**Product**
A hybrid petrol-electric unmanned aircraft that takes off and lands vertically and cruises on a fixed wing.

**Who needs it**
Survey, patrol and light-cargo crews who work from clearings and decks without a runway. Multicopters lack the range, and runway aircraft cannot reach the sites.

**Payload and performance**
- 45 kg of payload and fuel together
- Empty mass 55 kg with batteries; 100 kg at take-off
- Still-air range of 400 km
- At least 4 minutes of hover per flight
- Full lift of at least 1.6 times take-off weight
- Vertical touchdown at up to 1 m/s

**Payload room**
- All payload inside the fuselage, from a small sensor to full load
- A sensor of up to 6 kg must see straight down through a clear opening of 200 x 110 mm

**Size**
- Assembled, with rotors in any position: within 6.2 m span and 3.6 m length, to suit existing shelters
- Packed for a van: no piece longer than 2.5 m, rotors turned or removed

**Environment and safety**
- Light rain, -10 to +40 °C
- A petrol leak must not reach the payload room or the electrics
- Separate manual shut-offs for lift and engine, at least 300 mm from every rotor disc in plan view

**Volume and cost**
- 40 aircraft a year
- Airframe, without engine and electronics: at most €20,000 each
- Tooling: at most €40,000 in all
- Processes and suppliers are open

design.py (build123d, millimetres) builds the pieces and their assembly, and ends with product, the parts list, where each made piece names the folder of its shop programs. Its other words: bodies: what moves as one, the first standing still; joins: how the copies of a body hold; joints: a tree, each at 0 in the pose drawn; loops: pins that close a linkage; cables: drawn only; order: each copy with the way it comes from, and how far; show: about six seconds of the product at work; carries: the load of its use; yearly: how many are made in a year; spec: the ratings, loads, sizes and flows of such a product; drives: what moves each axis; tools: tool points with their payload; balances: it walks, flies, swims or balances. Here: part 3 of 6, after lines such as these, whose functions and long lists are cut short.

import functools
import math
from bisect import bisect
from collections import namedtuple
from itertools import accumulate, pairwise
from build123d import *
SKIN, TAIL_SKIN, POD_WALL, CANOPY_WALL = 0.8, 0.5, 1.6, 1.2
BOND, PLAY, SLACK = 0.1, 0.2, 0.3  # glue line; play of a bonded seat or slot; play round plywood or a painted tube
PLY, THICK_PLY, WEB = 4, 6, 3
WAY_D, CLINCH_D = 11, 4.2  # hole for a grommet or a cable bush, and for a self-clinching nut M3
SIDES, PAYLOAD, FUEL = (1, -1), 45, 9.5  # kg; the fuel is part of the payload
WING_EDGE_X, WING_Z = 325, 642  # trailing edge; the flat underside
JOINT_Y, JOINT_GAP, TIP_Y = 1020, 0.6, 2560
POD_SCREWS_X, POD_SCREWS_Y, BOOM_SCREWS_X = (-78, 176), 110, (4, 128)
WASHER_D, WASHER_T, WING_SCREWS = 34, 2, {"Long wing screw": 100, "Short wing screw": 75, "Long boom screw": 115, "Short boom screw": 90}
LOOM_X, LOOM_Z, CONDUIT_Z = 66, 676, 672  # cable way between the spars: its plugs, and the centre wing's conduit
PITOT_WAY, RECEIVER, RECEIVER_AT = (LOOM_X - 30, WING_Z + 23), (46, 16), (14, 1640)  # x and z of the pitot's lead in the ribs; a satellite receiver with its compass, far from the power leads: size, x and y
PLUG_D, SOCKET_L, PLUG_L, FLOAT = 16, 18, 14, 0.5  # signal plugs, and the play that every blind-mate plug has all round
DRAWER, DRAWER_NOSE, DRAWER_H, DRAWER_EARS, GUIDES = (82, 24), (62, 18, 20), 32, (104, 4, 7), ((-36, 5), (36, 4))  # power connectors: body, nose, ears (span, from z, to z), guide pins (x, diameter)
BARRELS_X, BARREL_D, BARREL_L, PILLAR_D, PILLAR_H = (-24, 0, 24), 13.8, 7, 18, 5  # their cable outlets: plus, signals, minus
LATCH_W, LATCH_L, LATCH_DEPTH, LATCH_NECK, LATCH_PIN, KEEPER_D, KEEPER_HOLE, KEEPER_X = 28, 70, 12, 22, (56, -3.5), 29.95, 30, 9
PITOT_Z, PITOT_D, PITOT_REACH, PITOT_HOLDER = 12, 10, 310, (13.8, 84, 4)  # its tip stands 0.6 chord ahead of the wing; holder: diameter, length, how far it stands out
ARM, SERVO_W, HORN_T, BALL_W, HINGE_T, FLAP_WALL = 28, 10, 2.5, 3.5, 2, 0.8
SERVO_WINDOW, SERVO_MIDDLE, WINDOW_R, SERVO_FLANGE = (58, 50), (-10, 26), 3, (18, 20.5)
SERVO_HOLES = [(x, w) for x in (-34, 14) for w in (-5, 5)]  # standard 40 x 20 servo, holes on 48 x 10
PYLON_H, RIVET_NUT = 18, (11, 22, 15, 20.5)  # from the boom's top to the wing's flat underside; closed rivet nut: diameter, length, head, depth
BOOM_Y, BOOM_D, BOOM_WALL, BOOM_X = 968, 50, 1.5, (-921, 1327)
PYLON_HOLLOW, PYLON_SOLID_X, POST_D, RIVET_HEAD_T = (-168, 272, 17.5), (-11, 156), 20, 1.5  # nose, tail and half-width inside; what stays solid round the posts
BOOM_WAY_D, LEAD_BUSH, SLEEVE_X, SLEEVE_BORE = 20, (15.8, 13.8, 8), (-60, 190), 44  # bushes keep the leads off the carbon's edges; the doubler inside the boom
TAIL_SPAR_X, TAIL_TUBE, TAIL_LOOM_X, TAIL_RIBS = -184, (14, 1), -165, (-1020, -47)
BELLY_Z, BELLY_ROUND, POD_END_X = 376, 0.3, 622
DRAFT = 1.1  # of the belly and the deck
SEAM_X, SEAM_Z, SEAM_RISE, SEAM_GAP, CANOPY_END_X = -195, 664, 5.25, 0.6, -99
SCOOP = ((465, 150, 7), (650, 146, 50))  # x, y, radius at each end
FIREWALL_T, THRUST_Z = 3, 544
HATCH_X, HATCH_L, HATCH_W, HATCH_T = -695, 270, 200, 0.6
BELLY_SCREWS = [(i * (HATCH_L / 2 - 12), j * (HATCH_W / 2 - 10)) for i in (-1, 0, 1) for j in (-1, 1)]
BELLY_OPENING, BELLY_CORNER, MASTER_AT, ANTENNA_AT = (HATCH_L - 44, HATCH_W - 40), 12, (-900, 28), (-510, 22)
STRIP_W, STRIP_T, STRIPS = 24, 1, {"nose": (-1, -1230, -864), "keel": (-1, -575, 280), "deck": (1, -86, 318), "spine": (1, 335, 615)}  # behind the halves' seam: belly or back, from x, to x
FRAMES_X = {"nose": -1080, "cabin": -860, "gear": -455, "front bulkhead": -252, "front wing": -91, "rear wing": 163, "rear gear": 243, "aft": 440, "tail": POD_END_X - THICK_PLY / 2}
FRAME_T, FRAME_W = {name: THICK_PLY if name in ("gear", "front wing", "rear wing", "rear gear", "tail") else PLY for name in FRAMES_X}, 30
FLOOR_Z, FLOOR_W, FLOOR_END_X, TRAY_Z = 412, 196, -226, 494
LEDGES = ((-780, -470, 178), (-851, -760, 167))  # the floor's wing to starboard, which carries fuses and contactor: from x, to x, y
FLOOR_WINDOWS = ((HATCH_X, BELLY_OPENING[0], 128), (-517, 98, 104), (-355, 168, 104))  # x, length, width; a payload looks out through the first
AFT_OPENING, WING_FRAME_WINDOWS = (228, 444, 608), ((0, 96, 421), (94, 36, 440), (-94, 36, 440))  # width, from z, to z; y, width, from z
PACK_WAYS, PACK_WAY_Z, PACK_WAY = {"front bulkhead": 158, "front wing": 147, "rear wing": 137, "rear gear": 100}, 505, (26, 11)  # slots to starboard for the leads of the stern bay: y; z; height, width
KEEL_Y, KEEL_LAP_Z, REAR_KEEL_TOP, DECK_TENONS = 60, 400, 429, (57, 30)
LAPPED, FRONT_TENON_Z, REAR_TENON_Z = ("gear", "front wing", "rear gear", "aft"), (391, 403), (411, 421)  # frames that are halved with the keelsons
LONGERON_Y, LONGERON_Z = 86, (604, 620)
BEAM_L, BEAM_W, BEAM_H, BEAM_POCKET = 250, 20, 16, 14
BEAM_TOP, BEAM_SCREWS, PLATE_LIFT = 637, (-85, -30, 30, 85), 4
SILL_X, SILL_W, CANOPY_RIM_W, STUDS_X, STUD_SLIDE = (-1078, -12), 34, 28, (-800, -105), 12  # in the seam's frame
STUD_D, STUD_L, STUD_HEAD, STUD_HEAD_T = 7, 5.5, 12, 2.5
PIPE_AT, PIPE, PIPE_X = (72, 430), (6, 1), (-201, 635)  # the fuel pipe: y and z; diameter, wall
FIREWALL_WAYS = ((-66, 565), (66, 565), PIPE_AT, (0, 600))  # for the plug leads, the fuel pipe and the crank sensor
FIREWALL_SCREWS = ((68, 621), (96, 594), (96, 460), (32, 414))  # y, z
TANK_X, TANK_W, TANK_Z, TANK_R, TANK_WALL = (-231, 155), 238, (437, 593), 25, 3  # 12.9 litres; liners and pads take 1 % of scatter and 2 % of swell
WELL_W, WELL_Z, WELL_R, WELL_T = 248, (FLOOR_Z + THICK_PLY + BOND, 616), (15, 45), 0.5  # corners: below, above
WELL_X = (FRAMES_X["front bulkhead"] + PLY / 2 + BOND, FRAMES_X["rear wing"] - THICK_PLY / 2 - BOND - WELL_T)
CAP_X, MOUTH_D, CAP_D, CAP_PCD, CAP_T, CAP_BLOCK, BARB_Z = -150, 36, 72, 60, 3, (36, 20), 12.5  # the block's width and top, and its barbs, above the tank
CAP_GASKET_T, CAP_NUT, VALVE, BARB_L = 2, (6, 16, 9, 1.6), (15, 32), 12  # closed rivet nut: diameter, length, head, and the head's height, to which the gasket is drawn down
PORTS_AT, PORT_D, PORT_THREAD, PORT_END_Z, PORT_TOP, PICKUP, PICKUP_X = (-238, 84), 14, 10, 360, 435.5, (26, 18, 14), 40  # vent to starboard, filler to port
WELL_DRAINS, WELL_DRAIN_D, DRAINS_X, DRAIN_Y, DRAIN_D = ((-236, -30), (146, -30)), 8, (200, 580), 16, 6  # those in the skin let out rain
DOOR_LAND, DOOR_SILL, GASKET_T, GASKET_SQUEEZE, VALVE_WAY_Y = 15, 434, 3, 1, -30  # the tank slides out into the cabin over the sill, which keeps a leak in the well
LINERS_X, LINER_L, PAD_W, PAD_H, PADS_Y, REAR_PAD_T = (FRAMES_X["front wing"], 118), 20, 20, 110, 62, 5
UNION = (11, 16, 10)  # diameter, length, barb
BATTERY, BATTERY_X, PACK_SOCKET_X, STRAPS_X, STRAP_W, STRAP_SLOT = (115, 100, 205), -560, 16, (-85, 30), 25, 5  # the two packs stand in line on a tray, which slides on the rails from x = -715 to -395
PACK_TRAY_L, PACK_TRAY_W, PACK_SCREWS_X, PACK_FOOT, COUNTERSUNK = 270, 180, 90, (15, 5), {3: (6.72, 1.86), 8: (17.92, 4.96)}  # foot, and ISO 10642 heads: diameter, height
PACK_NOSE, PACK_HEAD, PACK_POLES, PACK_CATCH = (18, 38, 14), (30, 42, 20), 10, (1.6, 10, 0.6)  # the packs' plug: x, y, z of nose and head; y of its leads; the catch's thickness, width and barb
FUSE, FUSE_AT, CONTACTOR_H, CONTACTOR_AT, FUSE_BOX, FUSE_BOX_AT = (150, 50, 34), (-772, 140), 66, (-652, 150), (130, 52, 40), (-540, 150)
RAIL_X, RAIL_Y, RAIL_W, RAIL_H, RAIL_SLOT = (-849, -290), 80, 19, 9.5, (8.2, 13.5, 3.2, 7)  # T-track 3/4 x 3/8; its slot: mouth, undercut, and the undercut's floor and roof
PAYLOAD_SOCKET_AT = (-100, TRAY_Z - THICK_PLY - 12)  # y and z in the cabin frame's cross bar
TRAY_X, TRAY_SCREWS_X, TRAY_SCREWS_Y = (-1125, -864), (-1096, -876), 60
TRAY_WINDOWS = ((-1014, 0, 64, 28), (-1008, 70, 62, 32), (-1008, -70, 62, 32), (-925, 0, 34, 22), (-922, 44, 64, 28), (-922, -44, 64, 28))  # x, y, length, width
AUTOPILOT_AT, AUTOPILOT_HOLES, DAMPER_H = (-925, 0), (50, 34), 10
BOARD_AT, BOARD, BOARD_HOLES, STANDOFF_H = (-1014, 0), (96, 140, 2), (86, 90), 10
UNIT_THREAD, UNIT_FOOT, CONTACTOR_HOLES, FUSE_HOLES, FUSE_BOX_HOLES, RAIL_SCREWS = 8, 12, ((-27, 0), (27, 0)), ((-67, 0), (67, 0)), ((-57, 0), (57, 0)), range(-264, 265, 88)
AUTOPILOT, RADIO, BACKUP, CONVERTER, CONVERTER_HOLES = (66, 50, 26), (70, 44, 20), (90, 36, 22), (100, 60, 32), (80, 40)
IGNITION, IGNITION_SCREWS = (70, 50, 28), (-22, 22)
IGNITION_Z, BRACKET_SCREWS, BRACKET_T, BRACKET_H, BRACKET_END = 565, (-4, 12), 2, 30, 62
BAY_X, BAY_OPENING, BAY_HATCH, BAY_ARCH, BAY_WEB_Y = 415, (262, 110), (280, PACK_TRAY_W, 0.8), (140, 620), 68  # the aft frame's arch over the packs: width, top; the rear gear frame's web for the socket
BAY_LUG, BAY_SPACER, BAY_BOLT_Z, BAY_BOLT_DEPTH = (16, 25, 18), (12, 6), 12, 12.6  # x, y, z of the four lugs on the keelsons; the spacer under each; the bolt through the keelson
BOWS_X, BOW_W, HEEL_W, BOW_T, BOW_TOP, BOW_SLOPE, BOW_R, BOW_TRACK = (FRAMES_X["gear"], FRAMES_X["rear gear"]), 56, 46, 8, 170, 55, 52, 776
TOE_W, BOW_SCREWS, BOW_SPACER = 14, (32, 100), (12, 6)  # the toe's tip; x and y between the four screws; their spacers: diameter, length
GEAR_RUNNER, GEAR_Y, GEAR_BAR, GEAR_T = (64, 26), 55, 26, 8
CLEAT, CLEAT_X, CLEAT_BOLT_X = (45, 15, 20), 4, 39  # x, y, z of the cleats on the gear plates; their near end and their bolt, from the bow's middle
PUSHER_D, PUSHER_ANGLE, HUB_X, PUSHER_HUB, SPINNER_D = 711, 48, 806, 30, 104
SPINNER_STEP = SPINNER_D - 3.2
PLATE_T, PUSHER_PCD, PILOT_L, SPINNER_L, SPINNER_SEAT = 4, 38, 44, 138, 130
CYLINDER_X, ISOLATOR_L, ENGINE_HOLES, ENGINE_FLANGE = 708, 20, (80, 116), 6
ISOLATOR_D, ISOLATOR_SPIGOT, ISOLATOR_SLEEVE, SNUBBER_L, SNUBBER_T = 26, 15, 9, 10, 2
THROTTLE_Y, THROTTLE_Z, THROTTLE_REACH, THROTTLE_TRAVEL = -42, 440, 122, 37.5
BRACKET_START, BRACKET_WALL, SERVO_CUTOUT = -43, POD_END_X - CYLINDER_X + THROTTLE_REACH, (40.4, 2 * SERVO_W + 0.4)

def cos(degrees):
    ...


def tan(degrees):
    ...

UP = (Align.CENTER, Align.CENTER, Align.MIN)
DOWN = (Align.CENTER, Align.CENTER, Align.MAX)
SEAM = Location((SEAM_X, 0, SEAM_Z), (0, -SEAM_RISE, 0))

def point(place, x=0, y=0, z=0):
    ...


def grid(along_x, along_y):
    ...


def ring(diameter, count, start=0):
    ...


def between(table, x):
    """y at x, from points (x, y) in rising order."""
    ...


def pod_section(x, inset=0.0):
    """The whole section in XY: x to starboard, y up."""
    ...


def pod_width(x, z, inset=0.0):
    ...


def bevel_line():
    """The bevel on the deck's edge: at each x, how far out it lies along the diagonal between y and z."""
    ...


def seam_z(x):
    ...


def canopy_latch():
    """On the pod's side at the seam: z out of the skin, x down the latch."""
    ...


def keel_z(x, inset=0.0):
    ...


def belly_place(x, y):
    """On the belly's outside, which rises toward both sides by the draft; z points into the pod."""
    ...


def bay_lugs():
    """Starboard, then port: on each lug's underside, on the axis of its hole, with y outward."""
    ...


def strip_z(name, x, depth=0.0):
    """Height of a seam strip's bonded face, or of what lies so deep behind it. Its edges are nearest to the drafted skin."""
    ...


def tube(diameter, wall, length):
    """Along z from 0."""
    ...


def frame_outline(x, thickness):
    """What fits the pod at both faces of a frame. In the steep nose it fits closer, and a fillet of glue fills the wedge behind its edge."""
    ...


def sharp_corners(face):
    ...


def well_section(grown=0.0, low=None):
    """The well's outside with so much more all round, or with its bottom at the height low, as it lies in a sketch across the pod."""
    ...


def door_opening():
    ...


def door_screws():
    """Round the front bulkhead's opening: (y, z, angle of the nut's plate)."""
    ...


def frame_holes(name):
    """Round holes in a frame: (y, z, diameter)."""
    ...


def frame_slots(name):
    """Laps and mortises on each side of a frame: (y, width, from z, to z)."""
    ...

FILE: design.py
def frame_opening(name, x):
    """What is cut from a frame's middle, in XY."""
    width, top = functools.partial(pod_width, x), seam_z(x - FRAME_T[name] / 2) - (PLY + 2 * BOND) / cos(SEAM_RISE)
    with BuildSketch() as s:
        if name == "front bulkhead":
            add(door_opening())
            with Locations((0, top)):
                Rectangle(600, 300, align=(Align.CENTER, Align.MIN))
            with Locations((0, WELL_Z[0])):
                Rectangle(FLOOR_W + SLACK, 100, align=(Align.CENTER, Align.MAX))
        elif x < SEAM_X:
            side = [(width(z) - FRAME_W, z) for z in (TRAY_Z - THICK_PLY if name == "nose" else FLOOR_Z, 532, top)]
            Polygon(*side, (300, top), (300, 900), (-300, 900), (-300, top), *((-y, z) for y, z in side[::-1]), align=None)
            if name == "cabin":
                with Locations((0, PAYLOAD_SOCKET_AT[1])):
                    Rectangle(2 * width(TRAY_Z) - 50, 24, mode=Mode.SUBTRACT)
        elif name == "front wing":
            add(well_section(BOND))
        elif name == "rear wing":
            for y, wide, low in WING_FRAME_WINDOWS:
                with Locations((y, low)):
                    RectangleRounded(wide, TANK_Z[1] - low, 10, align=(Align.CENTER, Align.MIN))
        elif name == "tail":
            with Locations((0, 516)):
                Rectangle(156, 186)
            for end, radius in ((0, 40), (-1, 22)):
                fillet(s.vertices().group_by(Axis.Y)[end], radius)
            with Locations(*engine_holes()):
                Circle(ISOLATOR_D / 2 + 2)
        else:
            wide, low, high = AFT_OPENING
            with Locations((-wide / 2, low)):
                RectangleRounded(wide if name == "aft" else wide / 2 + BAY_WEB_Y, high - low, 30, align=(Align.MIN, Align.MIN))
            if name == "aft":
                with Locations((0, BAY_ARCH[1])):
                    RectangleRounded(BAY_ARCH[0], 60, 12, align=(Align.CENTER, Align.MAX))
            else:
                with Locations((0, low)):
                    RectangleRounded(BAY_WEB_Y, 60, 4, align=(Align.MIN, Align.MIN))
    return s.sketch


def pod_frame(name):
    """About x = 0, at its true height. Its corners are relieved for the fillets of the formed skin."""
    x, thickness = FRAMES_X[name], FRAME_T[name]
    with BuildPart() as p:
        with BuildSketch(Plane.YZ) as s:
            add(outline := frame_outline(x, thickness))
            add(frame_opening(name, x), mode=Mode.SUBTRACT)
            if SEAM_X < x < WING_EDGE_X:
                deck = WING_Z - (POD_WALL + BOND) / cos(DRAFT)
                Polygon((0, deck), (300, deck - 300 * tan(DRAFT)), (0, 1200), (-300, deck - 300 * tan(DRAFT)), align=None, mode=Mode.SUBTRACT)
                out = min(between(bevel_line(), x + way * thickness / 2) for way in (-1, 1)) - POD_WALL - BOND
                with Locations(*(Rot(0, 0, -side * 45) * Pos(0, out + 50) for side in SIDES)):
                    Rectangle(800, 100, mode=Mode.SUBTRACT)
            if x > SCOOP[0][0]:
                add(scoop_notches(x + thickness / 2, POD_WALL + 0.4), mode=Mode.SUBTRACT)
            with Locations(*(at for at in sharp_corners(s.face()) if outline.outer_wire().distance_to(at) < 12 and abs(at.X) > STRIP_W)):
                Circle(PLY, mode=Mode.SUBTRACT)
            for strip, (face, start, end) in STRIPS.items():
                if start < x < end:
                    depth = max((strip_z(strip, x + way * thickness / 2, STRIP_T + BOND) for way in (-1, 1)), key=lambda z: -face * z)
                    with Locations((0, depth + face * 5)):
                        Rectangle(STRIP_W + PLAY, 10, mode=Mode.SUBTRACT)
            if x in BOWS_X:
                with Locations((0, BELLY_Z)):
                    Rectangle(2 * (GEAR_Y + BOND) + GEAR_RUNNER[1], 2 * (PLATE_LIFT + GEAR_T + BOND), mode=Mode.SUBTRACT)
            for y, wide, low, high in frame_slots(name):
                with Locations(*((side * y, (low + high) / 2) for side in SIDES)):
                    Rectangle(wide, high - low, mode=Mode.SUBTRACT)
            if name in PACK_WAYS:
                with Locations((PACK_WAYS[name], PACK_WAY_Z)):
                    SlotOverall(*PACK_WAY, rotation=90, mode=Mode.SUBTRACT)
            for y, z, d in frame_holes(name):
                with Locations((y, z)):
                    Circle(d / 2, mode=Mode.SUBTRACT)
        extrude(amount=thickness / 2, both=True)
    return p.part


def scoop_notches(x, grown):
    y, r = (between([(row[0], row[k]) for row in SCOOP], x) for k in (1, 2))
    return [Face(Wire.make_circle(r + grown, Plane((side * y, THRUST_Z - 3)))) for side in SIDES]


def firewall_screws():
    return [(side * y, z) for side in SIDES for y, z in FIREWALL_SCREWS]


def make_nose_frame():
    return pod_frame("nose")


def make_cabin_frame():
    return pod_frame("cabin")


def make_front_gear_frame():
    return pod_frame("gear")


def make_front_wing_frame():
    return pod_frame("front wing")


def make_rear_wing_frame():
    return pod_frame("rear wing")


def make_rear_gear_frame():
    return pod_frame("rear gear")


def make_aft_frame():
    return pod_frame("aft")


def make_front_bulkhead():
    return pod_frame("front bulkhead")


def well_holes():
    """In the well's floor, for filler, vent and drains: (x, y, diameter)."""
    return [*((PORTS_AT[0], side * PORTS_AT[1], PORT_THREAD + PLAY) for side in SIDES), *((x, y, WELL_DRAIN_D + PLAY) for x, y in WELL_DRAINS)]


def make_tank_well():
    """Keeps petrol and its vapour from the shell, the frames and the cables. Its seam runs along the top, and sealant closes its mouth on the front bulkhead."""
    with BuildPart() as p:
        with BuildSketch(Plane.YZ.offset(WELL_X[0])):
            add(well_section())
            add(well_section(-WELL_T), mode=Mode.SUBTRACT)
        extrude(amount=WELL_X[1] - WELL_X[0])
        for x, y, d in well_holes():
            with Locations((x, y, WELL_Z[0])):
                Cylinder(d / 2, 4 * WELL_T, mode=Mode.SUBTRACT)
    return p.part


def make_rear_bulkhead():
    """Welded on to the well's end."""
    with BuildPart() as p:
        with BuildSketch(Plane.YZ):
            add(well_section())
            with Locations(PIPE_AT):
                Circle(WAY_D / 2, mode=Mode.SUBTRACT)
        extrude(amount=WELL_T)
    return p.part


def make_fuel_pipe():
    """In one length from the well to behind the firewall, so that the ignition's bay holds neither hose nor joint."""
    return tube(*PIPE, PIPE_X[1] - PIPE_X[0])


def valve_way():
    """y and z of the door's grommet for the fuel valve's lead."""
    return VALVE_WAY_Y, TANK_Z[1] + BARB_Z


def door_plate(thickness, open_middle):
    """From x = 0 aft, at its true height."""
    with BuildPart() as p:
        with BuildSketch(Plane.YZ):
            add(well_section(DOOR_LAND, DOOR_SILL - DOOR_LAND + 0.5))
            if open_middle:
                add(door_opening(), mode=Mode.SUBTRACT)
            else:
                with Locations(valve_way()):
                    Circle(WAY_D / 2, mode=Mode.SUBTRACT)
            with Locations(*((y, z) for y, z, _ in door_screws())):
                Circle(2.25, mode=Mode.SUBTRACT)
        extrude(amount=thickness)
    return p.part


def make_tank_door():
    return door_plate(WEB, False)


def make_door_gasket():
    """Closed-cell and petrol-proof, drawn before the door squeezes it."""
    return door_plate(GASKET_T, True)


def make_tank_liner():
    """Cradles the tank in the well, carries the fuel pipe, and lets a leak run on to the drains."""
    with BuildPart() as p:
        with BuildSketch(Plane.YZ):
            add(well_section(-WELL_T - BOND))
            with Locations((0, sum(TANK_Z) / 2)):
                RectangleRounded(TANK_W, TANK_Z[1] - TANK_Z[0], TANK_R, mode=Mode.SUBTRACT)
            SlotCenterPoint((PIPE_AT[0], TANK_Z[0]), PIPE_AT, PIPE[0], mode=Mode.SUBTRACT)
            with Locations((WELL_DRAINS[0][1], WELL_Z[0])):
                Circle(WELL_DRAIN_D, mode=Mode.SUBTRACT)
        extrude(amount=LINER_L / 2, both=True)
    return p.part


def door_x():
    """The door's rear face."""
    return FRAMES_X["front bulkhead"] - PLY / 2 - GASKET_T + GASKET_SQUEEZE


def tank_pad(start, end):
    """Holds the tank lengthwise, from x = start to end."""
    with BuildPart() as p:
        with Locations(((start + end) / 2, 0, sum(TANK_Z) / 2)):
            Box(end - start, PAD_W, PAD_H)
    return p.part


def make_front_tank_pad():
    return tank_pad(door_x(), TANK_X[0])


def make_rear_tank_pad():
    """Drawn before the tank squeezes it."""
    return tank_pad(WELL_X[1] - REAR_PAD_T, WELL_X[1])


def make_tail_frame():
    return pod_frame("tail")


CLEAT_FACE_Y, CLEAT_Z = KEEL_Y - THICK_PLY / 2, BELLY_Z + PLATE_LIFT + GEAR_T + CLEAT[2] / 2


def keelson(bow, fore, aft, tenon_z, top, step=(), bolts=()):
    """Halved over the frames that it crosses and tenoned into those named; it keeps the bow from rocking. step: x ahead of which its top lies at another z. bolts: x and z of holes for the stern bay's lugs."""
    start = FRAMES_X[fore] + FRAME_T[fore] / 2 + BOND if fore else bow - GEAR_RUNNER[0] - 12
    end, low = FRAMES_X[aft] - FRAME_T[aft] / 2 - BOND, BELLY_Z + PLATE_LIFT
    rise = [(x, keel_z(x) + PLATE_LIFT) for x in (bow + GEAR_RUNNER[0] / 2 + 2, end)]
    with BuildPart() as p:
        with BuildSketch(Plane.XZ):
            Polygon((start, low), *rise, (end, top), (start, top), align=None)
            if step:
                with Locations(step):
                    Rectangle(1000, 100, align=(Align.MAX, Align.MIN), mode=Mode.SUBTRACT)
            for name, inward in ((fore, 1), (aft, -1))[not fore :]:
                with Locations((FRAMES_X[name] + inward * (1 + BOND), sum(tenon_z) / 2)):
                    Rectangle(FRAME_T[name] + 2, tenon_z[1] - tenon_z[0])
            with Locations((bow, low)):
                Rectangle(GEAR_RUNNER[0] + 2 * SLACK, 2 * (GEAR_T + BOND), mode=Mode.SUBTRACT)
            for name in LAPPED:
                with Locations((FRAMES_X[name], low)):
                    Rectangle(FRAME_T[name] + SLACK, 2 * (KEEL_LAP_Z + BOND - low), mode=Mode.SUBTRACT)
            for x in range(bow + CLEAT_X + CLEAT[0] + 37, round(end - 20), 30):
                if not bolts and all(abs(x - at) > 24 for at in FRAMES_X.values()):
                    under, over = between(rise, x), step[1] if step and x < step[0] + 10 else top
                    with Locations((x, (under + over) / 2)):
                        Circle((over - under) // 2 - 9, mode=Mode.SUBTRACT)
            for at in bolts:
                with Locations(at):
                    Circle(2.75, mode=Mode.SUBTRACT)
            with Locations(*((bow + way * CLEAT_BOLT_X, CLEAT_Z) for way in (-1, 1))):
                Circle(3.3, mode=Mode.SUBTRACT)
        extrude(amount=THICK_PLY / 2, both=True)
    return p.part


def make_front_keelson():
    """Carries the floor, and behind it the well."""
    return keelson(BOWS_X[0], None, "rear wing", FRONT_TENON_Z, WELL_Z[0] - BOND, (FLOOR_END_X + SLACK, FLOOR_Z - BOND))


def make_rear_keelson():
    """Frames the stern bay's opening, and carries the packs when they hang there."""
    bolts = [point(lug, 0, 0, BAY_BOLT_Z) for lug in bay_lugs()[:2]]
    return keelson(BOWS_X[1], "rear wing", "tail", REAR_TENON_Z, REAR_KEEL_TOP, bolts=[(at.X, at.Z) for at in bolts])


LUG_FACE_Y = KEEL_Y + THICK_PLY / 2 - RAIL_Y


def make_bay_lug():
    """Bolted and bonded to a rear keelson; about its upright hole, which takes the hatch or the packs' tray."""
    with BuildPart() as p:
        with Locations((0, LUG_FACE_Y, 0)):
            Box(*BAY_LUG, align=(Align.CENTER, Align.MIN, Align.MIN))
        Cylinder(2.5, BAY_LUG[2], align=UP, mode=Mode.SUBTRACT)
        with Locations(Location((0, LUG_FACE_Y, BAY_BOLT_Z), (90, 0, 0))):
            Cylinder(2.5, BAY_BOLT_DEPTH, align=DOWN, mode=Mode.SUBTRACT)
    return p.part


def make_bay_hatch():
    """Below z = 0. Air and rain leave at its edges."""
    with BuildPart() as p:
        with BuildSketch():
            RectangleRounded(*BAY_HATCH[:2], 8)
            with Locations(*pack_screws()):
                Circle(2.75, mode=Mode.SUBTRACT)
        extrude(amount=-BAY_HATCH[2])
    return p.part


def make_longeron():
    """With the rear keelsons, the longerons lead the engine's loads from the tail frame to the rear wing frame."""
    start = FRAMES_X["rear wing"] - THICK_PLY / 2 + BOND
    with BuildPart() as p:
        with Locations((start, 0, LONGERON_Z[0])):
            Box(POD_END_X - BOND - start, THICK_PLY, LONGERON_Z[1] - LONGERON_Z[0], align=(Align.MIN, Align.CENTER, Align.MIN))
    return p.part


def seam_width(x, z, wall=POD_WALL):
    """The room's half-width at a place in the seam's frame."""
    at = point(SEAM, x, 0, z)
    return pod_width(at.X, at.Z, wall + BOND)


def studs():
    return [(x, side * round(seam_width(x, 5) - SILL_W / 2 - 2)) for x in STUDS_X for side in SIDES]


def seam_ring(top, wall, width):
    """A flat ring inside the skin at the seam, in XY, with room for the latches, and lightened between them and the studs."""
    fore, aft = SILL_X
    xs = [fore + (aft - fore) * (k / 36) ** 1.4 for k in range(37)]
    inner = [x for x in xs if fore + 90 < x < aft - 60] + [aft - width]
    with BuildSketch() as s:
        for stations, less, mode in ((xs, 0, Mode.ADD), (inner, width, Mode.SUBTRACT)):
            edge = [(x, min(seam_width(x, top, wall), seam_width(x, top - PLY, wall)) - less) for x in stations]
            with BuildLine() as line:
                for side in SIDES:
                    Spline(*((x, side * y) for x, y in edge))
                for x, y in (edge[0], edge[-1]):
                    Line((x, -y), (x, y))
            make_face(line.edges(), mode=mode)
        latch = point(SEAM.inverse() * canopy_latch())
        with Locations(*((latch.X - STUD_SLIDE / 2, side * latch.Y) for side in SIDES)):
            RectangleRounded(LATCH_W + 9 + STUD_SLIDE, 2 * LATCH_DEPTH + 8, 3, mode=Mode.SUBTRACT)
        row = [x for x in range(fore + 120, aft - 50, width - 7) if all(abs(x - at + STUD_SLIDE / 2) > clear for at, clear in ((latch.X, 48), *((stud, 34) for stud in STUDS_X)))]
        with Locations(*((x, side * (seam_width(x, top - PLY / 2, wall) - width / 2)) for x in row for side in SIDES)):
            Circle(width / 2 - 8, mode=Mode.SUBTRACT)
    return s.sketch


def make_sill():
    """Stiffens the cabin's edge. The canopy's studs drop into its keyholes and slide aft."""
    with BuildPart() as p:
        with BuildSketch(Plane.XY.offset(-BOND)):
            add(seam_ring(-BOND, POD_WALL, SILL_W))
            with Locations(*((x - STUD_SLIDE / 2, y) for x, y in studs())):
                SlotCenterToCenter(STUD_SLIDE, STUD_D + 0.8, mode=Mode.SUBTRACT)
            with Locations(*((x - STUD_SLIDE, y) for x, y in studs())):
                Circle(STUD_HEAD / 2 + 0.5, mode=Mode.SUBTRACT)
        extrude(amount=-PLY)
    return p.part


def make_canopy_rim():
    with BuildPart() as p:
        with BuildSketch(Plane.XY.offset(SEAM_GAP)):
            add(seam_ring(SEAM_GAP + PLY, CANOPY_WALL, CANOPY_RIM_W))
            with Locations(*studs()):
                Circle(2.1, mode=Mode.SUBTRACT)
        extrude(amount=PLY)
    return p.part


def make_canopy_stud():
    with BuildPart() as p:
        Cylinder(STUD_D / 2, STUD_L, align=DOWN)
        with Locations((0, 0, -STUD_L)):
            Cylinder(STUD_HEAD / 2, STUD_HEAD_T, align=DOWN)
        chamfer(p.edges().sort_by(Axis.Z)[0], 0.8)
        Hole(2)
    return p.part


def floor_screws():
    """They go down through the cargo rails, which stay in for life, to lock nuts under the floor."""
    return [(sum(RAIL_X) / 2 + x, side * RAIL_Y) for side in SIDES for x in RAIL_SCREWS]


def unit_screws():
    """They go down into tee nuts, so that contactor and fuses are changed from the cabin."""
    return [(x + dx, y + dy) for (x, y), holes in ((CONTACTOR_AT, CONTACTOR_HOLES), (FUSE_AT, FUSE_HOLES), (FUSE_BOX_AT, FUSE_BOX_HOLES)) for dx, dy in holes]


def make_floor():
    """It ends under the well's mouth, where it backs the filler and the vent."""
    fore = FRAMES_X["cabin"] - PLY / 2
    with BuildPart() as p:
        with BuildSketch():
            with Locations(((fore + FLOOR_END_X) / 2, 0)):
                RectangleRounded(FLOOR_END_X - fore, FLOOR_W, 4)
            for start, end, y in LEDGES:
                with Locations(((start + end) / 2, y / 2)):
                    RectangleRounded(end - start, y, 8)
            with Locations(*floor_screws()):
                Circle(1.7, mode=Mode.SUBTRACT)
            with Locations(*unit_screws()):
                Circle(3.25, mode=Mode.SUBTRACT)
            for x, y, d in well_holes():
                with Locations((x, y)):
                    Circle((d + PLAY) / 2, mode=Mode.SUBTRACT)
            for x, length, width in FLOOR_WINDOWS:
                with Locations((x, 0)):
                    RectangleRounded(length, width, BELLY_CORNER, mode=Mode.SUBTRACT)
        extrude(amount=THICK_PLY)
    return p.part


def pack_screws():
    return grid(2 * PACK_SCREWS_X, 2 * RAIL_Y)


def make_battery_tray():
    """Four screws clamp it anywhere along the cabin's rails, or hold it under the stern bay, so that the packs balance the load."""
    with BuildPart() as p:
        with BuildSketch():
            RectangleRounded(PACK_TRAY_L, PACK_TRAY_W, 8)
            with Locations(*((x, side * (BATTERY[1] + STRAP_SLOT) / 2) for x in STRAPS_X for side in SIDES)):
                Rectangle(STRAP_W + 1, STRAP_SLOT, mode=Mode.SUBTRACT)
            with Locations(*pack_screws()):
                Circle(2.75, mode=Mode.SUBTRACT)
        extrude(amount=THICK_PLY)
    return p.part


def make_battery_stop():
    with BuildPart() as p:
        with BuildSketch():
            RectangleRounded(12, BATTERY[1] - 20, 3)
        extrude(amount=THICK_PLY)
    return p.part


def make_tray_ledge():
    with BuildPart() as p:
        with BuildSketch():
            RectangleRounded(36, 2 * TRAY_SCREWS_Y + 30, 4)
            with Locations(*((0, side * TRAY_SCREWS_Y) for side in SIDES)):
                Circle(3.25, mode=Mode.SUBTRACT)
        extrude(amount=-THICK_PLY)
    return p.part


def tray_screws():
    return [(x, side * TRAY_SCREWS_Y) for x in TRAY_SCREWS_X for side in SIDES]


def damper_spots():
    return [(AUTOPILOT_AT[0] + x, y) for x, y in grid(*AUTOPILOT_HOLES)]


def standoff_spots():
    return [(BOARD_AT[0] + x, y) for x, y in grid(*BOARD_HOLES)]


def converter_spots():
    """The converter hangs under the tray."""
    return [(BOARD_AT[0] + x, y) for x, y in grid(*CONVERTER_HOLES)]


def make_avionics_tray():
    with BuildPart() as p:
        with BuildSketch() as s:
            Polygon((TRAY_X[0], -72), (TRAY_X[1], -130), (TRAY_X[1], 130), (TRAY_X[0], 72), align=None)
            fillet(s.vertices(), 8)
            with Locations(*tray_screws()):
                Circle(2.75, mode=Mode.SUBTRACT)
            with Locations(*damper_spots(), *standoff_spots(), *converter_spots()):
                Circle(1.7, mode=Mode.SUBTRACT)
            for x, y, length, width in TRAY_WINDOWS:
                with Locations((x, y)):
                    RectangleRounded(length, width, 8, mode=Mode.SUBTRACT)
        extrude(amount=PLY)
    return p.part


def make_deck_plate():
    """Joins the front wing beam to the rear wing frame, clear of its screws' heads, and carries the power plugs."""
    fore, end = POD_SCREWS_X[0] + BEAM_W / 2 + BOND, FRAMES_X["rear wing"] + THICK_PLY / 2 - BOND
    aft = end - THICK_PLY - 4
    with BuildPart() as p:
        with BuildSketch():
            with Locations(((fore + aft) / 2, 0)):
                Rectangle(aft - fore, BEAM_L)
                RectangleRounded(aft - fore - 36, BEAM_L - 64, 30, mode=Mode.SUBTRACT)
            with Locations(*((aft, side * DECK_TENONS[0]) for side in SIDES)):
                Rectangle(2 * (end - aft), DECK_TENONS[1])
            with Locations(*((LOOM_X + x, side * POD_SCREWS_Y) for side in SIDES for x in BARRELS_X)):
                Circle((BARREL_D + PLAY) / 2, mode=Mode.SUBTRACT)
        extrude(amount=-THICK_PLY)
    return p.part


def beam_pockets():
    """y and length of the pockets between a wing beam's screws."""
    return [((a + b) / 2, b - a - 11) for a, b in pairwise(BEAM_SCREWS)]


def make_wing_beam():
    with BuildPart() as p:
        Box(BEAM_W, BEAM_L, BEAM_H)
        with Locations(*((0, side * POD_SCREWS_Y) for side in SIDES)):
            Hole(4)
        with Locations(*((0, y) for y in BEAM_SCREWS)):
            Cylinder(2.5, BEAM_W, rotation=(0, 90, 0), mode=Mode.SUBTRACT)
        with BuildSketch(Plane.XY.offset(-BEAM_H / 2)):
            for y, length in beam_pockets():
                with Locations((0, y)):
                    RectangleRounded(BEAM_POCKET, length, 4.5)
        extrude(amount=BEAM_POCKET, mode=Mode.SUBTRACT)
    return p.part


def make_gear_plate():
    """Let into a gear frame and both keelsons from below, so that a landing presses it home."""
    with BuildPart() as p:
        with BuildSketch() as s:
            Rectangle(GEAR_BAR, 2 * GEAR_Y)
            with Locations(*((0, side * GEAR_Y) for side in SIDES)):
                RectangleRounded(*GEAR_RUNNER, 4)
            fillet([v for v in s.vertices() if abs(v.X) < GEAR_BAR / 2 + 1], 4)
            SlotOverall(2 * GEAR_Y - 36, GEAR_BAR - 14, rotation=90, mode=Mode.SUBTRACT)
            with Locations(*grid(*BOW_SCREWS)):
                Circle(3.3, mode=Mode.SUBTRACT)
        extrude(amount=GEAR_T)
    return p.part


def make_gear_cleat():
    """Bolted and bonded to a keelson's inner face; a bow screw draws the gear plate up against it. About the bow's middle, at the height of its bolt."""
    with BuildPart() as p:
        with Locations((CLEAT_X, CLEAT_FACE_Y, 0)):
            Box(*CLEAT, align=(Align.MIN, Align.MAX, Align.CENTER))
        with Locations((BOW_SCREWS[0] / 2, BOW_SCREWS[1] / 2, 0)):
            Hole(3)
        with Locations(Location((CLEAT_BOLT_X, CLEAT_FACE_Y, 0), (90, 0, 0))):
            Hole(3)
    return p.part


def washer(outside, bore, thickness):
    with BuildPart() as p:
        Cylinder(outside / 2, thickness, align=UP)
        Hole(bore / 2)
    return p.part


def make_wing_washer():
    return washer(WASHER_D, 8.5, WASHER_T)


def make_wing_spacer():
    return washer(BEAM_W, 8.5, WING_Z - BEAM_TOP)


def bow_path():
    """Corners of the landing bow's centre line, as (y, z), from the starboard toe to the port one."""
    top, foot = BELLY_Z + PLATE_LIFT - BOW_SPACER[1] - BOW_T / 2, BOW_T / 2
    half = [(BOW_TRACK / 2, foot), (BOW_TOP / 2 + (top - foot) / tan(BOW_SLOPE), foot), (BOW_TOP / 2, top)]
    return half + [(-y, z) for y, z in half[::-1]]


def bow_width(at):
    """At the ends of its stretches: crown and knees, heels, tips."""
    return BOW_W if at.Z > BELLY_Z / 2 else HEEL_W if abs(at.Y) < BOW_TRACK / 2 - 1 else TOE_W


def make_landing_bow():
    """Two blades of nearly even width on a flat crown, which four screws hold under the belly."""
    with BuildLine(Plane.YZ) as path:
        FilletPolyline(*bow_path(), radius=BOW_R)
    with BuildPart() as p:
        for stretch in path.wire().order_edges():
            ends = []
            for at, way in ((stretch @ k, stretch % k) for k in (0, 1)):
                with BuildSketch(Plane(at, (1, 0, 0), way), mode=Mode.PRIVATE) as s:
                    Rectangle(bow_width(at), BOW_T)
                ends.append(s.sketch)
            if stretch.geom_type == GeomType.LINE:
                loft(ends, ruled=True)
            else:
                sweep(ends[0], path=stretch)
        with Locations(*((x, y, bow_path()[2][1]) for x, y in grid(*BOW_SCREWS))):
            Cylinder(3.3, 2 * BOW_T, mode=Mode.SUBTRACT)
    return p.part


def hatch_place(x, y):
    return belly_place(HATCH_X + x, y)


def make_belly_hatch():
    """Creased along its middle to lie on the belly."""
    with BuildPart() as p:
        for side in SIDES:
            with BuildSketch(Plane(Rot(side * DRAFT, 0, 0))):
                RectangleRounded(HATCH_L, HATCH_W, 10)
                with Locations(*BELLY_SCREWS):
                    Circle(2.25, mode=Mode.SUBTRACT)
                with Locations((0, -side * (HATCH_W + 0.05))):
                    Rectangle(2 * HATCH_L, 2 * HATCH_W, mode=Mode.SUBTRACT)
            extrude(amount=-HATCH_T)
    return p.part


def tank_form(inset=0.0):
    with BuildPart() as p:
        with Locations((sum(TANK_X) / 2, 0, sum(TANK_Z) / 2)):
            Box(TANK_X[1] - TANK_X[0] - 2 * inset, TANK_W - 2 * inset, TANK_Z[1] - TANK_Z[0] - 2 * inset)
        fillet(p.edges(), TANK_R - inset)
    return p.part


def tank_holes():
    """In the tank's top, above the fuel: the mouth, and the rivet nuts of its cap: (x, y, diameter)."""
    return [(CAP_X, 0, MOUTH_D), *((CAP_X + x, y, CAP_NUT[0]) for x, y in cap_screws())]


def make_fuel_tank():
    with BuildPart() as p:
        add(tank_form())
        add(tank_form(TANK_WALL), mode=Mode.SUBTRACT)
        for x, y, d in tank_holes():
            with Locations((x, y, TANK_Z[1])):
                Cylinder(d / 2, 4 * TANK_WALL, mode=Mode.SUBTRACT)
    return p.part

def cap_screws():
    return ring(CAP_PCD, 4, 45)


def make_cap_gasket():
    """Drawn before the cap squeezes it down to the rivet nuts' heads."""
    with BuildPart() as p:
        Cylinder(CAP_D / 2 + 2, CAP_GASKET_T, align=UP)
        Hole(MOUTH_D / 2)
        with Locations(*cap_screws()):
            Hole((CAP_NUT[2] + 0.5) / 2)
    return p.part


def engine_holes():
    return [(y, THRUST_Z + z) for y, z in grid(*ENGINE_HOLES)]


def make_firewall():
    with BuildPart() as p:
        with BuildSketch(Plane.YZ):
            add(pod_section(POD_END_X))
            add(scoop_notches(POD_END_X, 0), mode=Mode.SUBTRACT)
            for spots, d in ((firewall_screws(), 5.5), (engine_holes(), ISOLATOR_SPIGOT), (FIREWALL_WAYS, WAY_D), ([(y, THROTTLE_Z) for y in BRACKET_SCREWS], 4.5), ([(y, IGNITION_Z) for y in IGNITION_SCREWS], 4.5)):
                with Locations(*spots):
                    Circle(d / 2, mode=Mode.SUBTRACT)
            with Locations((THROTTLE_Y, THROTTLE_Z + ARM - 3)):
                SlotOverall(18, 12, rotation=90, mode=Mode.SUBTRACT)
        extrude(amount=FIREWALL_T)
    return p.part


def make_throttle_bracket():
    """An angle on the firewall's front face; its origin is the servo's shaft, in the plane of the push rod."""
    wall, near, t = BRACKET_WALL, SERVO_FLANGE[1], BRACKET_T
    with BuildPart() as p:
        with BuildSketch() as s:
            Polygon((BRACKET_START, near), (wall, near), (wall, BRACKET_END), (wall - t, BRACKET_END), (wall - t, near + t), (BRACKET_START, near + t), align=None)
            for corner, radius in (((wall, near), 2 * t), ((wall - t, near + t), t)):
                fillet(s.vertices().sort_by_distance(corner)[0], radius)
        extrude(amount=BRACKET_H / 2, both=True)
        with BuildSketch(Plane.XZ.offset(-near)):
            with Locations((SERVO_MIDDLE[0], 0)):
                Rectangle(*SERVO_CUTOUT)
            with Locations(*SERVO_HOLES):
                Circle(CLINCH_D / 2)
        extrude(amount=-t, mode=Mode.SUBTRACT)
        with Locations(*((wall, y - THROTTLE_Y, 0) for y in BRACKET_SCREWS)):
            Cylinder(2.25, 2 * t, rotation=(0, 90, 0), mode=Mode.SUBTRACT)
    return p.part


def make_spinner_plate():
    with BuildPart() as p:
        Cylinder(SPINNER_D / 2, PLATE_T / 2, align=UP)
        Cylinder(SPINNER_STEP / 2, PLATE_T, align=UP)
        Hole(5.05)
        with Locations(*ring(PUSHER_PCD, 6)):
            Hole(2.6)
    return p.part


def make_pressure_plate():
    with BuildPart() as p:
        Cylinder(28, PLATE_T, align=UP)
        Hole(5.2)
        with Locations(*ring(PUSHER_PCD, 6)):
            Hole(2.7)
    return p.part


def make_signal_board():
    with BuildPart() as p:
        with BuildSketch():
            Rectangle(*BOARD[:2])
            with Locations(*grid(*BOARD_HOLES)):
                Circle(1.6, mode=Mode.SUBTRACT)
        extrude(amount=BOARD[2])
    return p.part


# ---------------------------------------------------------------- bought units, modelled by their outsides

# Heads: diameter and height
CAP_HEADS = {3: (5.5, 3), 4: (7, 4), 5: (8.5, 5), 6: (10, 6)}  # ISO 4762
BUTTON_HEADS = {3: (5.7, 1.65), 4: (7.6, 2.2), 5: (9.5, 2.75), 6: (10.5, 3.3), 8: (14, 4.4)}  # ISO 7380
PAN_HEADS = {2.2: (4.2, 1.8), 2.9: (5.5, 2.4), 3.5: (6.6, 2.9)}
NUTS = {3: (5.5, 4), 4: (7, 5), 5: (8, 6.2), 6: (10, 7)}  # ISO 10511: across flats, height
PITCHES = {3: 0.5, 4: 0.7, 5: 0.8, 6: 1, 8: 1.25, 10: 1, 12: 1}


@functools.cache
def screw(heads, d, length):
    across, tall = {"cap": CAP_HEADS, "button": BUTTON_HEADS, "pan": PAN_HEADS}[heads][d]
    with BuildPart() as p:
        Cylinder(across / 2, tall, align=UP)
        if heads == "cap":
            chamfer(p.edges().sort_by(Axis.Z)[-1], d / 12)
        else:
            fillet(p.edges().sort_by(Axis.Z)[-1], tall * 0.8)
        Cylinder(d / 2, length, align=DOWN)
        with BuildSketch(Plane.XY.offset(tall)):
            RegularPolygon(d * (0.4 if heads == "cap" else 0.3), 6, major_radius=False)
        extrude(amount=-tall * 0.55, mode=Mode.SUBTRACT)
    return p.part


@functools.cache
def nut(d, flats=None, tall=None):
    flats, tall = (flats, tall) if flats else NUTS[d]
    with BuildPart() as p:
        with BuildSketch():
            RegularPolygon(flats / 2, 6, major_radius=False)
        extrude(amount=tall * 0.7)
        Cylinder(flats * 0.46, tall, align=UP)
        Hole(d / 2)
    return p.part


@functools.cache
def rod(d, length):
    with BuildPart() as p:
        Cylinder(d / 2, length, align=DOWN)
    return p.part


def make_tee_nut():
    with BuildPart() as p:
        Cylinder(7.5, 1.2, align=DOWN)
        Cylinder(3.25, THICK_PLY - 0.5, align=UP)
        Hole(2.5)
    return p.part


def make_clinch_nut():
    with BuildPart() as p:
        Cylinder(3.15, 1.5, align=UP)
        Cylinder(CLINCH_D / 2, 0.9, align=DOWN)
        Hole(1.5)
    return p.part


def sunk_screw(d, length):
    """ISO 10642; its top lies on z = 0."""
    across, tall = COUNTERSUNK[d]
    with BuildPart() as p:
        Cone(d / 2, across / 2, tall, align=DOWN)
        Cylinder(d / 2, length, align=DOWN)
        with BuildSketch():
            RegularPolygon(d * 0.3, 6, major_radius=False)
        extrude(amount=-d * 0.4, mode=Mode.SUBTRACT)
    return p.part


def grommet(plate, hole=WAY_D, bore=6.4):
    """Its groove takes a plate of that thickness, from z = 0."""
    with BuildPart() as p:
        with Locations((0, 0, plate / 2)):
            Cylinder(hole / 2 + 1, plate + 3)
            chamfer(p.edges().filter_by(GeomType.CIRCLE), 0.8)
            Cylinder(hole, plate, mode=Mode.SUBTRACT)
            Cylinder(hole / 2, plate)
            Hole(bore / 2)
    return p.part


def make_rivet_nut():
    """As it is set: its head on the boom, from z = 0, and its bulge under the sleeve's wall. Its end is closed, so that no screw reaches the cables."""
    d, length, head, depth = RIVET_NUT
    with BuildPart() as p:
        with Locations((0, 0, (SLEEVE_BORE - BOOM_D) / 2 - 2.5)):
            Cylinder(head / 2, 2.5, align=UP)
        with Locations((0, 0, -BOOM_D / 2)):
            Cylinder(SLEEVE_BORE / 2 - 0.02, 2 * head, rotation=(0, 90, 0), mode=Mode.INTERSECT)
        Cylinder(d / 2, length, align=DOWN)
        Cylinder(head / 2, RIVET_HEAD_T, align=UP)
        Cylinder(4, 2 * depth, mode=Mode.SUBTRACT)
    return p.part


def make_cap_nut():
    """As it is set in the tank's top, which is z = 0."""
    d, length, head, tall = CAP_NUT
    with BuildPart() as p:
        Cylinder(head / 2, tall, align=UP)
        Cylinder(d / 2, length, align=DOWN)
        with Locations((0, 0, -TANK_WALL)):
            Cylinder(head / 2, 1.5, align=DOWN)
        Cylinder(2, 2 * (length - 1), mode=Mode.SUBTRACT)
    return p.part


def make_isolator():
    """The half behind the firewall, from z = 0, with its spigot and the steel sleeve that the bolt draws tight."""
    with BuildPart() as p:
        Cylinder(ISOLATOR_D / 2, ISOLATOR_L, align=UP)
        Cylinder(ISOLATOR_SPIGOT / 2, FIREWALL_T, align=DOWN)
        Cylinder(ISOLATOR_SLEEVE / 2, FIREWALL_T + SNUBBER_L, align=DOWN)
        Hole(3.2)
    return p.part


def make_anchor_nut():
    with BuildPart() as p:
        with BuildSketch():
            SlotOverall(26, 12)
        extrude(amount=1)
        Cylinder(3.5, 5, align=UP)
        Hole(2)
    return p.part


def wing_screw(name):
    with BuildPart() as p:
        Cylinder(4, WING_SCREWS[name], align=DOWN)
        Cone(10, 7, 9, align=UP)
        with BuildSketch(Plane.XZ), Locations((0, 9.5)):
            RectangleRounded(30, 13, 5)
        extrude(amount=3, both=True)
    return p.part


def post(d, tall, thread, depth):
    """A spacer with a tapped hole in each end."""
    with BuildPart() as p:
        Cylinder(d / 2, tall, align=UP)
        with Locations((0, 0, 0), (0, 0, tall)):
            Cylinder(thread / 2, 2 * depth, mode=Mode.SUBTRACT)
    return p.part


def make_damper():
    with BuildPart() as p:
        Cylinder(5, DAMPER_H, align=UP)
        Cylinder(1.5, DAMPER_H + 6, align=UP)
        Hole(1.5, 5)
    return p.part


def unit(length, width, tall, holes=(), thread=5, fins=0):
    """A boxed electronic unit standing on z = 0, with tapped holes in its base."""
    with BuildPart() as p:
        with BuildSketch():
            RectangleRounded(length, width, 4)
        extrude(amount=tall)
        chamfer(p.edges().group_by(Axis.Z)[-1], 1.5)
        if fins:
            with Locations(*(((k - (fins - 1) / 2) * 5, 0, tall) for k in range(fins))):
                Box(2.5, width, 10, mode=Mode.SUBTRACT)
        if holes:
            with Locations(*holes):
                Cylinder(thread / 2, UNIT_THREAD, align=UP, mode=Mode.SUBTRACT)
    return p.part


def foot_holes(holes):
    """For M5 screws from above."""
    with Locations(*((x, y, UNIT_FOOT) for x, y in holes)):
        Cylinder(2.75, UNIT_FOOT, align=DOWN, mode=Mode.SUBTRACT)
        Cylinder(5.25, 60, align=UP, mode=Mode.SUBTRACT)


def make_contactor():
    """With the cover on its two studs."""
    with BuildPart() as p:
        add(unit(70, 44, UNIT_FOOT))
        Cylinder(20, CONTACTOR_H - 14, align=UP)
        add(unit(38, 22, CONTACTOR_H))
        foot_holes(CONTACTOR_HOLES)
    return p.part


def covered(size, holes):
    """A closed fuse holder; its cables enter through the lid."""
    with BuildPart() as p:
        add(unit(*size))
        foot_holes(holes)
    return p.part


def pack_nose(play=0.0):
    """Of the packs' plug, below z = 0; its slanted flanks let it in one way only."""
    length, width, depth = PACK_NOSE
    with BuildPart() as p:
        with BuildSketch():
            Trapezoid(width + 3 * play, length + 2 * play, 72, rotation=90)
        extrude(amount=-depth - play)
    return p.part


def pack_socket(x, z):
    """Cuts a socket for the packs' plug in the top of the piece in hand, and beside it a slot with a ledge for the plug's catch. The plug's leads leave toward +y."""
    (thickness, width, barb), mouth = PACK_CATCH, socket_place(x, z)
    add(pack_nose(BOND).moved(mouth), mode=Mode.SUBTRACT)
    for wide, top in ((thickness + 2 + BOND, 0), (thickness + 2 + barb + PLAY, -8)):
        with Locations(mouth * Pos(PACK_HEAD[0] / 2, 0, top)):
            Box(wide, width + 1, PACK_NOSE[2] + top, align=(Align.MIN, Align.CENTER, Align.MAX), mode=Mode.SUBTRACT)


def socket_place(x, z):
    return Location((x, 0, z), (0, 0, -90))


def make_battery():
    """Its socket lies beside the strap."""
    with BuildPart() as p:
        add(unit(*BATTERY))
        pack_socket(PACK_SOCKET_X, BATTERY[2])
    return p.part


def inlet(size, holes, x):
    """A covered unit with a socket for the packs' lead."""
    with BuildPart() as p:
        add(covered(size, holes))
        pack_socket(x, size[2])
    return p.part


def make_battery_plug():
    """Both poles and the thermistor in one body, on its socket's mouth, which is z = 0. Its leads leave toward -x, and a thumb frees its catch."""
    (thickness, width, barb), (length, _, tall) = PACK_CATCH, PACK_HEAD
    inner, outer = length / 2 + 2, length / 2 + 2 + thickness
    with BuildPart() as p:
        add([unit(*PACK_HEAD), pack_nose()])
        chamfer(p.edges().group_by(Axis.Z)[0], 0.8)
        with BuildSketch(Plane.XZ):
            hook = [(inner, -12), (outer - 0.4, -12), (outer + barb, -8.6), (outer + barb, -8 - BOND), (outer, -8 - BOND)]
            Polygon((0, tall - 2), (0, tall - 5), (inner, tall - 5), *hook, (outer, tall - 2), align=None)
        extrude(amount=width / 2, both=True)
    return p.part


def make_cargo_rail():
    """Its screws are sunk in the slot's floor, so that the nuts slide over them."""
    length, (mouth, undercut, floor, roof) = RAIL_X[1] - RAIL_X[0], RAIL_SLOT
    with BuildPart() as p:
        Box(length, RAIL_W, RAIL_H, align=UP)
        with Locations((0, 0, floor)):
            Box(length, mouth, RAIL_H, align=UP, mode=Mode.SUBTRACT)
            Box(length, undercut, roof - floor, align=UP, mode=Mode.SUBTRACT)
        with Locations(*((x, 0, floor) for x in RAIL_SCREWS)):
            CounterSinkHole(1.7, COUNTERSUNK[3][0] / 2, counter_sink_angle=90)
    return p.part


def make_track_nut():
    """z = 0 is the underside of the track's lips."""
    mouth, undercut, floor, roof = RAIL_SLOT
    with BuildPart() as p:
        Box(20, undercut - 0.6, roof - floor - SLACK, align=DOWN)
        Box(20, mouth - 0.6, RAIL_H - roof - SLACK, align=UP)
        Hole(2.5)
    return p.part


def make_payload_socket():
    """Its flange lies on z = 0, and its body passes through a frame along +z."""
    with BuildPart() as p:
        Cylinder(9, 2, align=DOWN)
        Cylinder(7.5, 12, align=DOWN)
        Cylinder(6, 14, align=UP)
        with Locations((0, 0, -12)):
            Cylinder(5.5, 16, mode=Mode.SUBTRACT)
    return p.part


def make_battery_strap():
    """Round one pack and the tray."""
    width, tall = BATTERY[1] + 0.5, BATTERY[2] + THICK_PLY
    with BuildPart() as p:
        with BuildSketch(Plane.YZ), Locations((0, tall / 2)):
            RectangleRounded(width + 3, tall + 3, 2)
            Rectangle(width, tall, mode=Mode.SUBTRACT)
        extrude(amount=STRAP_W / 2, both=True)
        with Locations((0, -25, tall + 1.5)):
            Box(STRAP_W + 6, 28, 5, align=UP)
    return p.part


def make_receiver():
    with BuildPart() as p:
        Cylinder(RECEIVER[0] / 2, RECEIVER[1], align=UP)
        fillet(p.edges().sort_by(Axis.Z)[-1], 6)
    return p.part


def make_switch():
    with BuildPart() as p:
        Cylinder(9, 4, align=DOWN)
        Cylinder(6, 22, align=UP)
        with Locations((0, 0, -4)):
            Box(14, 3, 9, align=DOWN)
    return p.part


def make_antenna():
    with BuildPart() as p:
        with BuildSketch(Plane.XZ):
            Polygon((0, 10), (0, -190), (2.5, -190), (3, -150), (6, -95), (6.5, 0), (3, 0), (3, 10), align=None)
        revolve(axis=Axis.Z)
    return p.part


def make_pitot_holder():
    """Along z, with the leading edge at z = 0."""
    d, length, out = PITOT_HOLDER
    with BuildPart() as p:
        with Locations((0, 0, out)):
            Cylinder(d / 2, length, align=DOWN)
            chamfer(p.edges().sort_by(Axis.Z)[-1], 1)
            Cylinder(PITOT_D / 2, length - 12, align=DOWN, mode=Mode.SUBTRACT)
    return p.part


def make_pitot():
    """It is unscrewed from its holder for transport."""
    _, length, out = PITOT_HOLDER
    with BuildPart() as p:
        with BuildSketch(Plane.XZ):
            root, neck = out - length + 12, PITOT_REACH - 80
            Polygon((0, root), (PITOT_D / 2, root), (PITOT_D / 2, neck), (3, neck + 10), (3, PITOT_REACH - 3), (1, PITOT_REACH), (1, PITOT_REACH - 10), (0, PITOT_REACH - 10), align=None)
        revolve(axis=Axis.Z)
    return p.part


def make_spar_plug():
    """Its stem is 0.6 larger than the spar's bore."""
    with BuildPart() as p:
        Cylinder(TAIL_TUBE[0] / 2, 1, align=UP)
        Cylinder(TAIL_TUBE[0] / 2 - TAIL_TUBE[1] + 0.3, 10, align=DOWN)
    return p.part


def make_light():
    with BuildPart() as p:
        Cylinder(15, 11, align=UP)
        fillet(p.edges().sort_by(Axis.Z)[-1], 10)
        Cylinder(5, 9, align=DOWN)
    return p.part


def make_tank_cap():
    """Over the tank's top, which is z = 0: a flange, and a block with the filler's and the vent's barbs at its sides and the valve's port ahead."""
    width, top = CAP_BLOCK
    with BuildPart() as p:
        with BuildSketch(Plane.XY.offset(CAP_NUT[3])):
            Circle(CAP_D / 2)
            with Locations(*cap_screws()):
                Circle(2.25, mode=Mode.SUBTRACT)
        extrude(amount=CAP_T)
        with BuildSketch(Plane.XY.offset(CAP_NUT[3])):
            RectangleRounded(width, width, 9)
        extrude(amount=top - CAP_NUT[3])
        with Locations((0, 0, BARB_Z)):
            Cylinder(3.5, width + 2 * BARB_L, rotation=(90, 0, 0))
        with Locations((-width / 2, 0, BARB_Z)):
            Cylinder(PORT_THREAD / 2, 8, rotation=(0, 90, 0), align=UP, mode=Mode.SUBTRACT)
    return p.part


def make_fuel_valve():
    """Its stud goes below z = 0, into the cap."""
    d, length = VALVE
    with BuildPart() as p:
        Cylinder(d / 2, length, align=UP)
        chamfer(p.edges().filter_by(GeomType.CIRCLE), 0.8)
        Cylinder(PORT_THREAD / 2, 7, align=DOWN)
        Cylinder(2.25, length + BARB_L, align=UP)
    return p.part


def make_pipe_union():
    """The pipe's end lies on z = 0, and the barb points to +z."""
    d, length, barb = UNION
    with BuildPart() as p:
        with BuildSketch():
            RegularPolygon(d / 2, 6)
        extrude(amount=length / 2, both=True)
        Cylinder(2.25, length / 2 + barb, align=UP)
        Cylinder(PIPE[0] / 2, length, align=DOWN, mode=Mode.SUBTRACT)
        Hole(1.5)
    return p.part


def make_pipe_elbow():
    """The pipe's end lies on z = 0, and the barb points to +x, away from the silencer."""
    d, length, barb = UNION
    with BuildPart() as p:
        with BuildSketch():
            RegularPolygon(d / 2, 6, rotation=30)
        extrude(amount=length / 2, both=True)
        with Locations(Location((0, 0, length / 4), (0, 90, 0))):
            Cylinder(2.25, d / 2 + barb, align=UP)
            Cylinder(1.5, d / 2 + barb, align=UP, mode=Mode.SUBTRACT)
        Cylinder(PIPE[0] / 2, length, align=DOWN, mode=Mode.SUBTRACT)
        Cylinder(1.5, length / 4 + 1.5, align=UP, mode=Mode.SUBTRACT)
    return p.part


def make_drain_tube():
    """Its flange is bonded on the well's floor, which is z = 0."""
    with BuildPart() as p:
        Cylinder(WELL_DRAIN_D / 2 + 3, 0.5, align=UP)
        Cylinder(WELL_DRAIN_D / 2, WELL_Z[0] + WELL_T - PORT_END_Z, align=DOWN)
        Hole(WELL_DRAIN_D / 2 - 0.7)
    return p.part


def fuel_port(d):
    """Its shoulder lies under the floor, on z = 0, and its nut seals in the well. The stem, d across, ends clear below the belly."""
    with BuildPart() as p:
        Cylinder(PORT_D / 2, 4, align=DOWN)
        Cylinder(d / 2, FLOOR_Z - PORT_END_Z, align=DOWN)
        Cylinder(PORT_THREAD / 2, PORT_TOP - FLOOR_Z - 10, align=UP)
        Cylinder(3.5, PORT_TOP - FLOOR_Z, align=UP)
        Hole(3)
    return p.part


def make_fuel_pickup():
    with BuildPart() as p:
        Box(*PICKUP, align=UP)
        fillet(p.edges().filter_by(Axis.X), 3)
    return p.part


def make_signal_socket():
    """Keyed; its face lies on z = 0 and its body below. The insert that floats in it is not drawn"""
    with BuildPart() as p:
        Cylinder(PLUG_D / 2, SOCKET_L, align=DOWN)
        Cylinder(PLUG_D / 2 - 2 + FLOAT, 11, align=DOWN, mode=Mode.SUBTRACT)
        Cone(PLUG_D / 2 - 2 + FLOAT, PLUG_D / 2 - 1, 0.5, align=DOWN, mode=Mode.SUBTRACT)
        with Locations((PLUG_D / 2 - 2, 0, 0)):
            Box(1.6 + 2 * FLOAT, 2 + 2 * FLOAT, 11, align=DOWN, mode=Mode.SUBTRACT)
    return p.part


def make_signal_plug():
    """Its nose reaches below z = 0, and its flange lies behind a rib."""
    with BuildPart() as p:
        Cylinder(PLUG_D / 2 - 2, 10, align=DOWN)
        chamfer(p.edges().sort_by(Axis.Z)[0], 0.8)
        with Locations((PLUG_D / 2 - 2, 0, 0)):
            Box(1.6, 2, 8, align=DOWN)
        Cylinder(PLUG_D / 2, PLUG_L, align=UP)
        with Locations((0, 0, JOINT_GAP + THICK_PLY + BOND)):
            Cylinder(PLUG_D / 2 + 3, 2, align=UP)
    return p.part


def make_power_plug():
    """Stands on pod or boom with its nose above z = 0, the wing's underside. Two unlike pins key it, and find the socket before the contacts do."""
    length, width, tall = DRAWER_NOSE
    with BuildPart() as p:
        with BuildSketch(Plane.XY.offset(-BOND)):
            RectangleRounded(length, width, 3)
        extrude(amount=tall + BOND)
        chamfer(p.edges().group_by(Axis.Z)[-1], 1.5)
        with BuildSketch(Plane.XY.offset(-BOND)):
            RectangleRounded(*DRAWER, 4)
        extrude(amount=-1.4)
        for x, d in GUIDES:
            with Locations((x, 0, -1)):
                Cylinder(d / 2, tall + 5, align=UP)
            with Locations((x, 0, tall + 4)):
                Cone(d / 2, 0.5, 4, align=UP)
        with Locations(*((x, 0, -1) for x in BARRELS_X)):
            Cylinder(PILLAR_D / 2, PILLAR_H - 1, align=DOWN)
            Cylinder(BARREL_D / 2, PILLAR_H + BARREL_L - 1, align=DOWN)
    return p.part
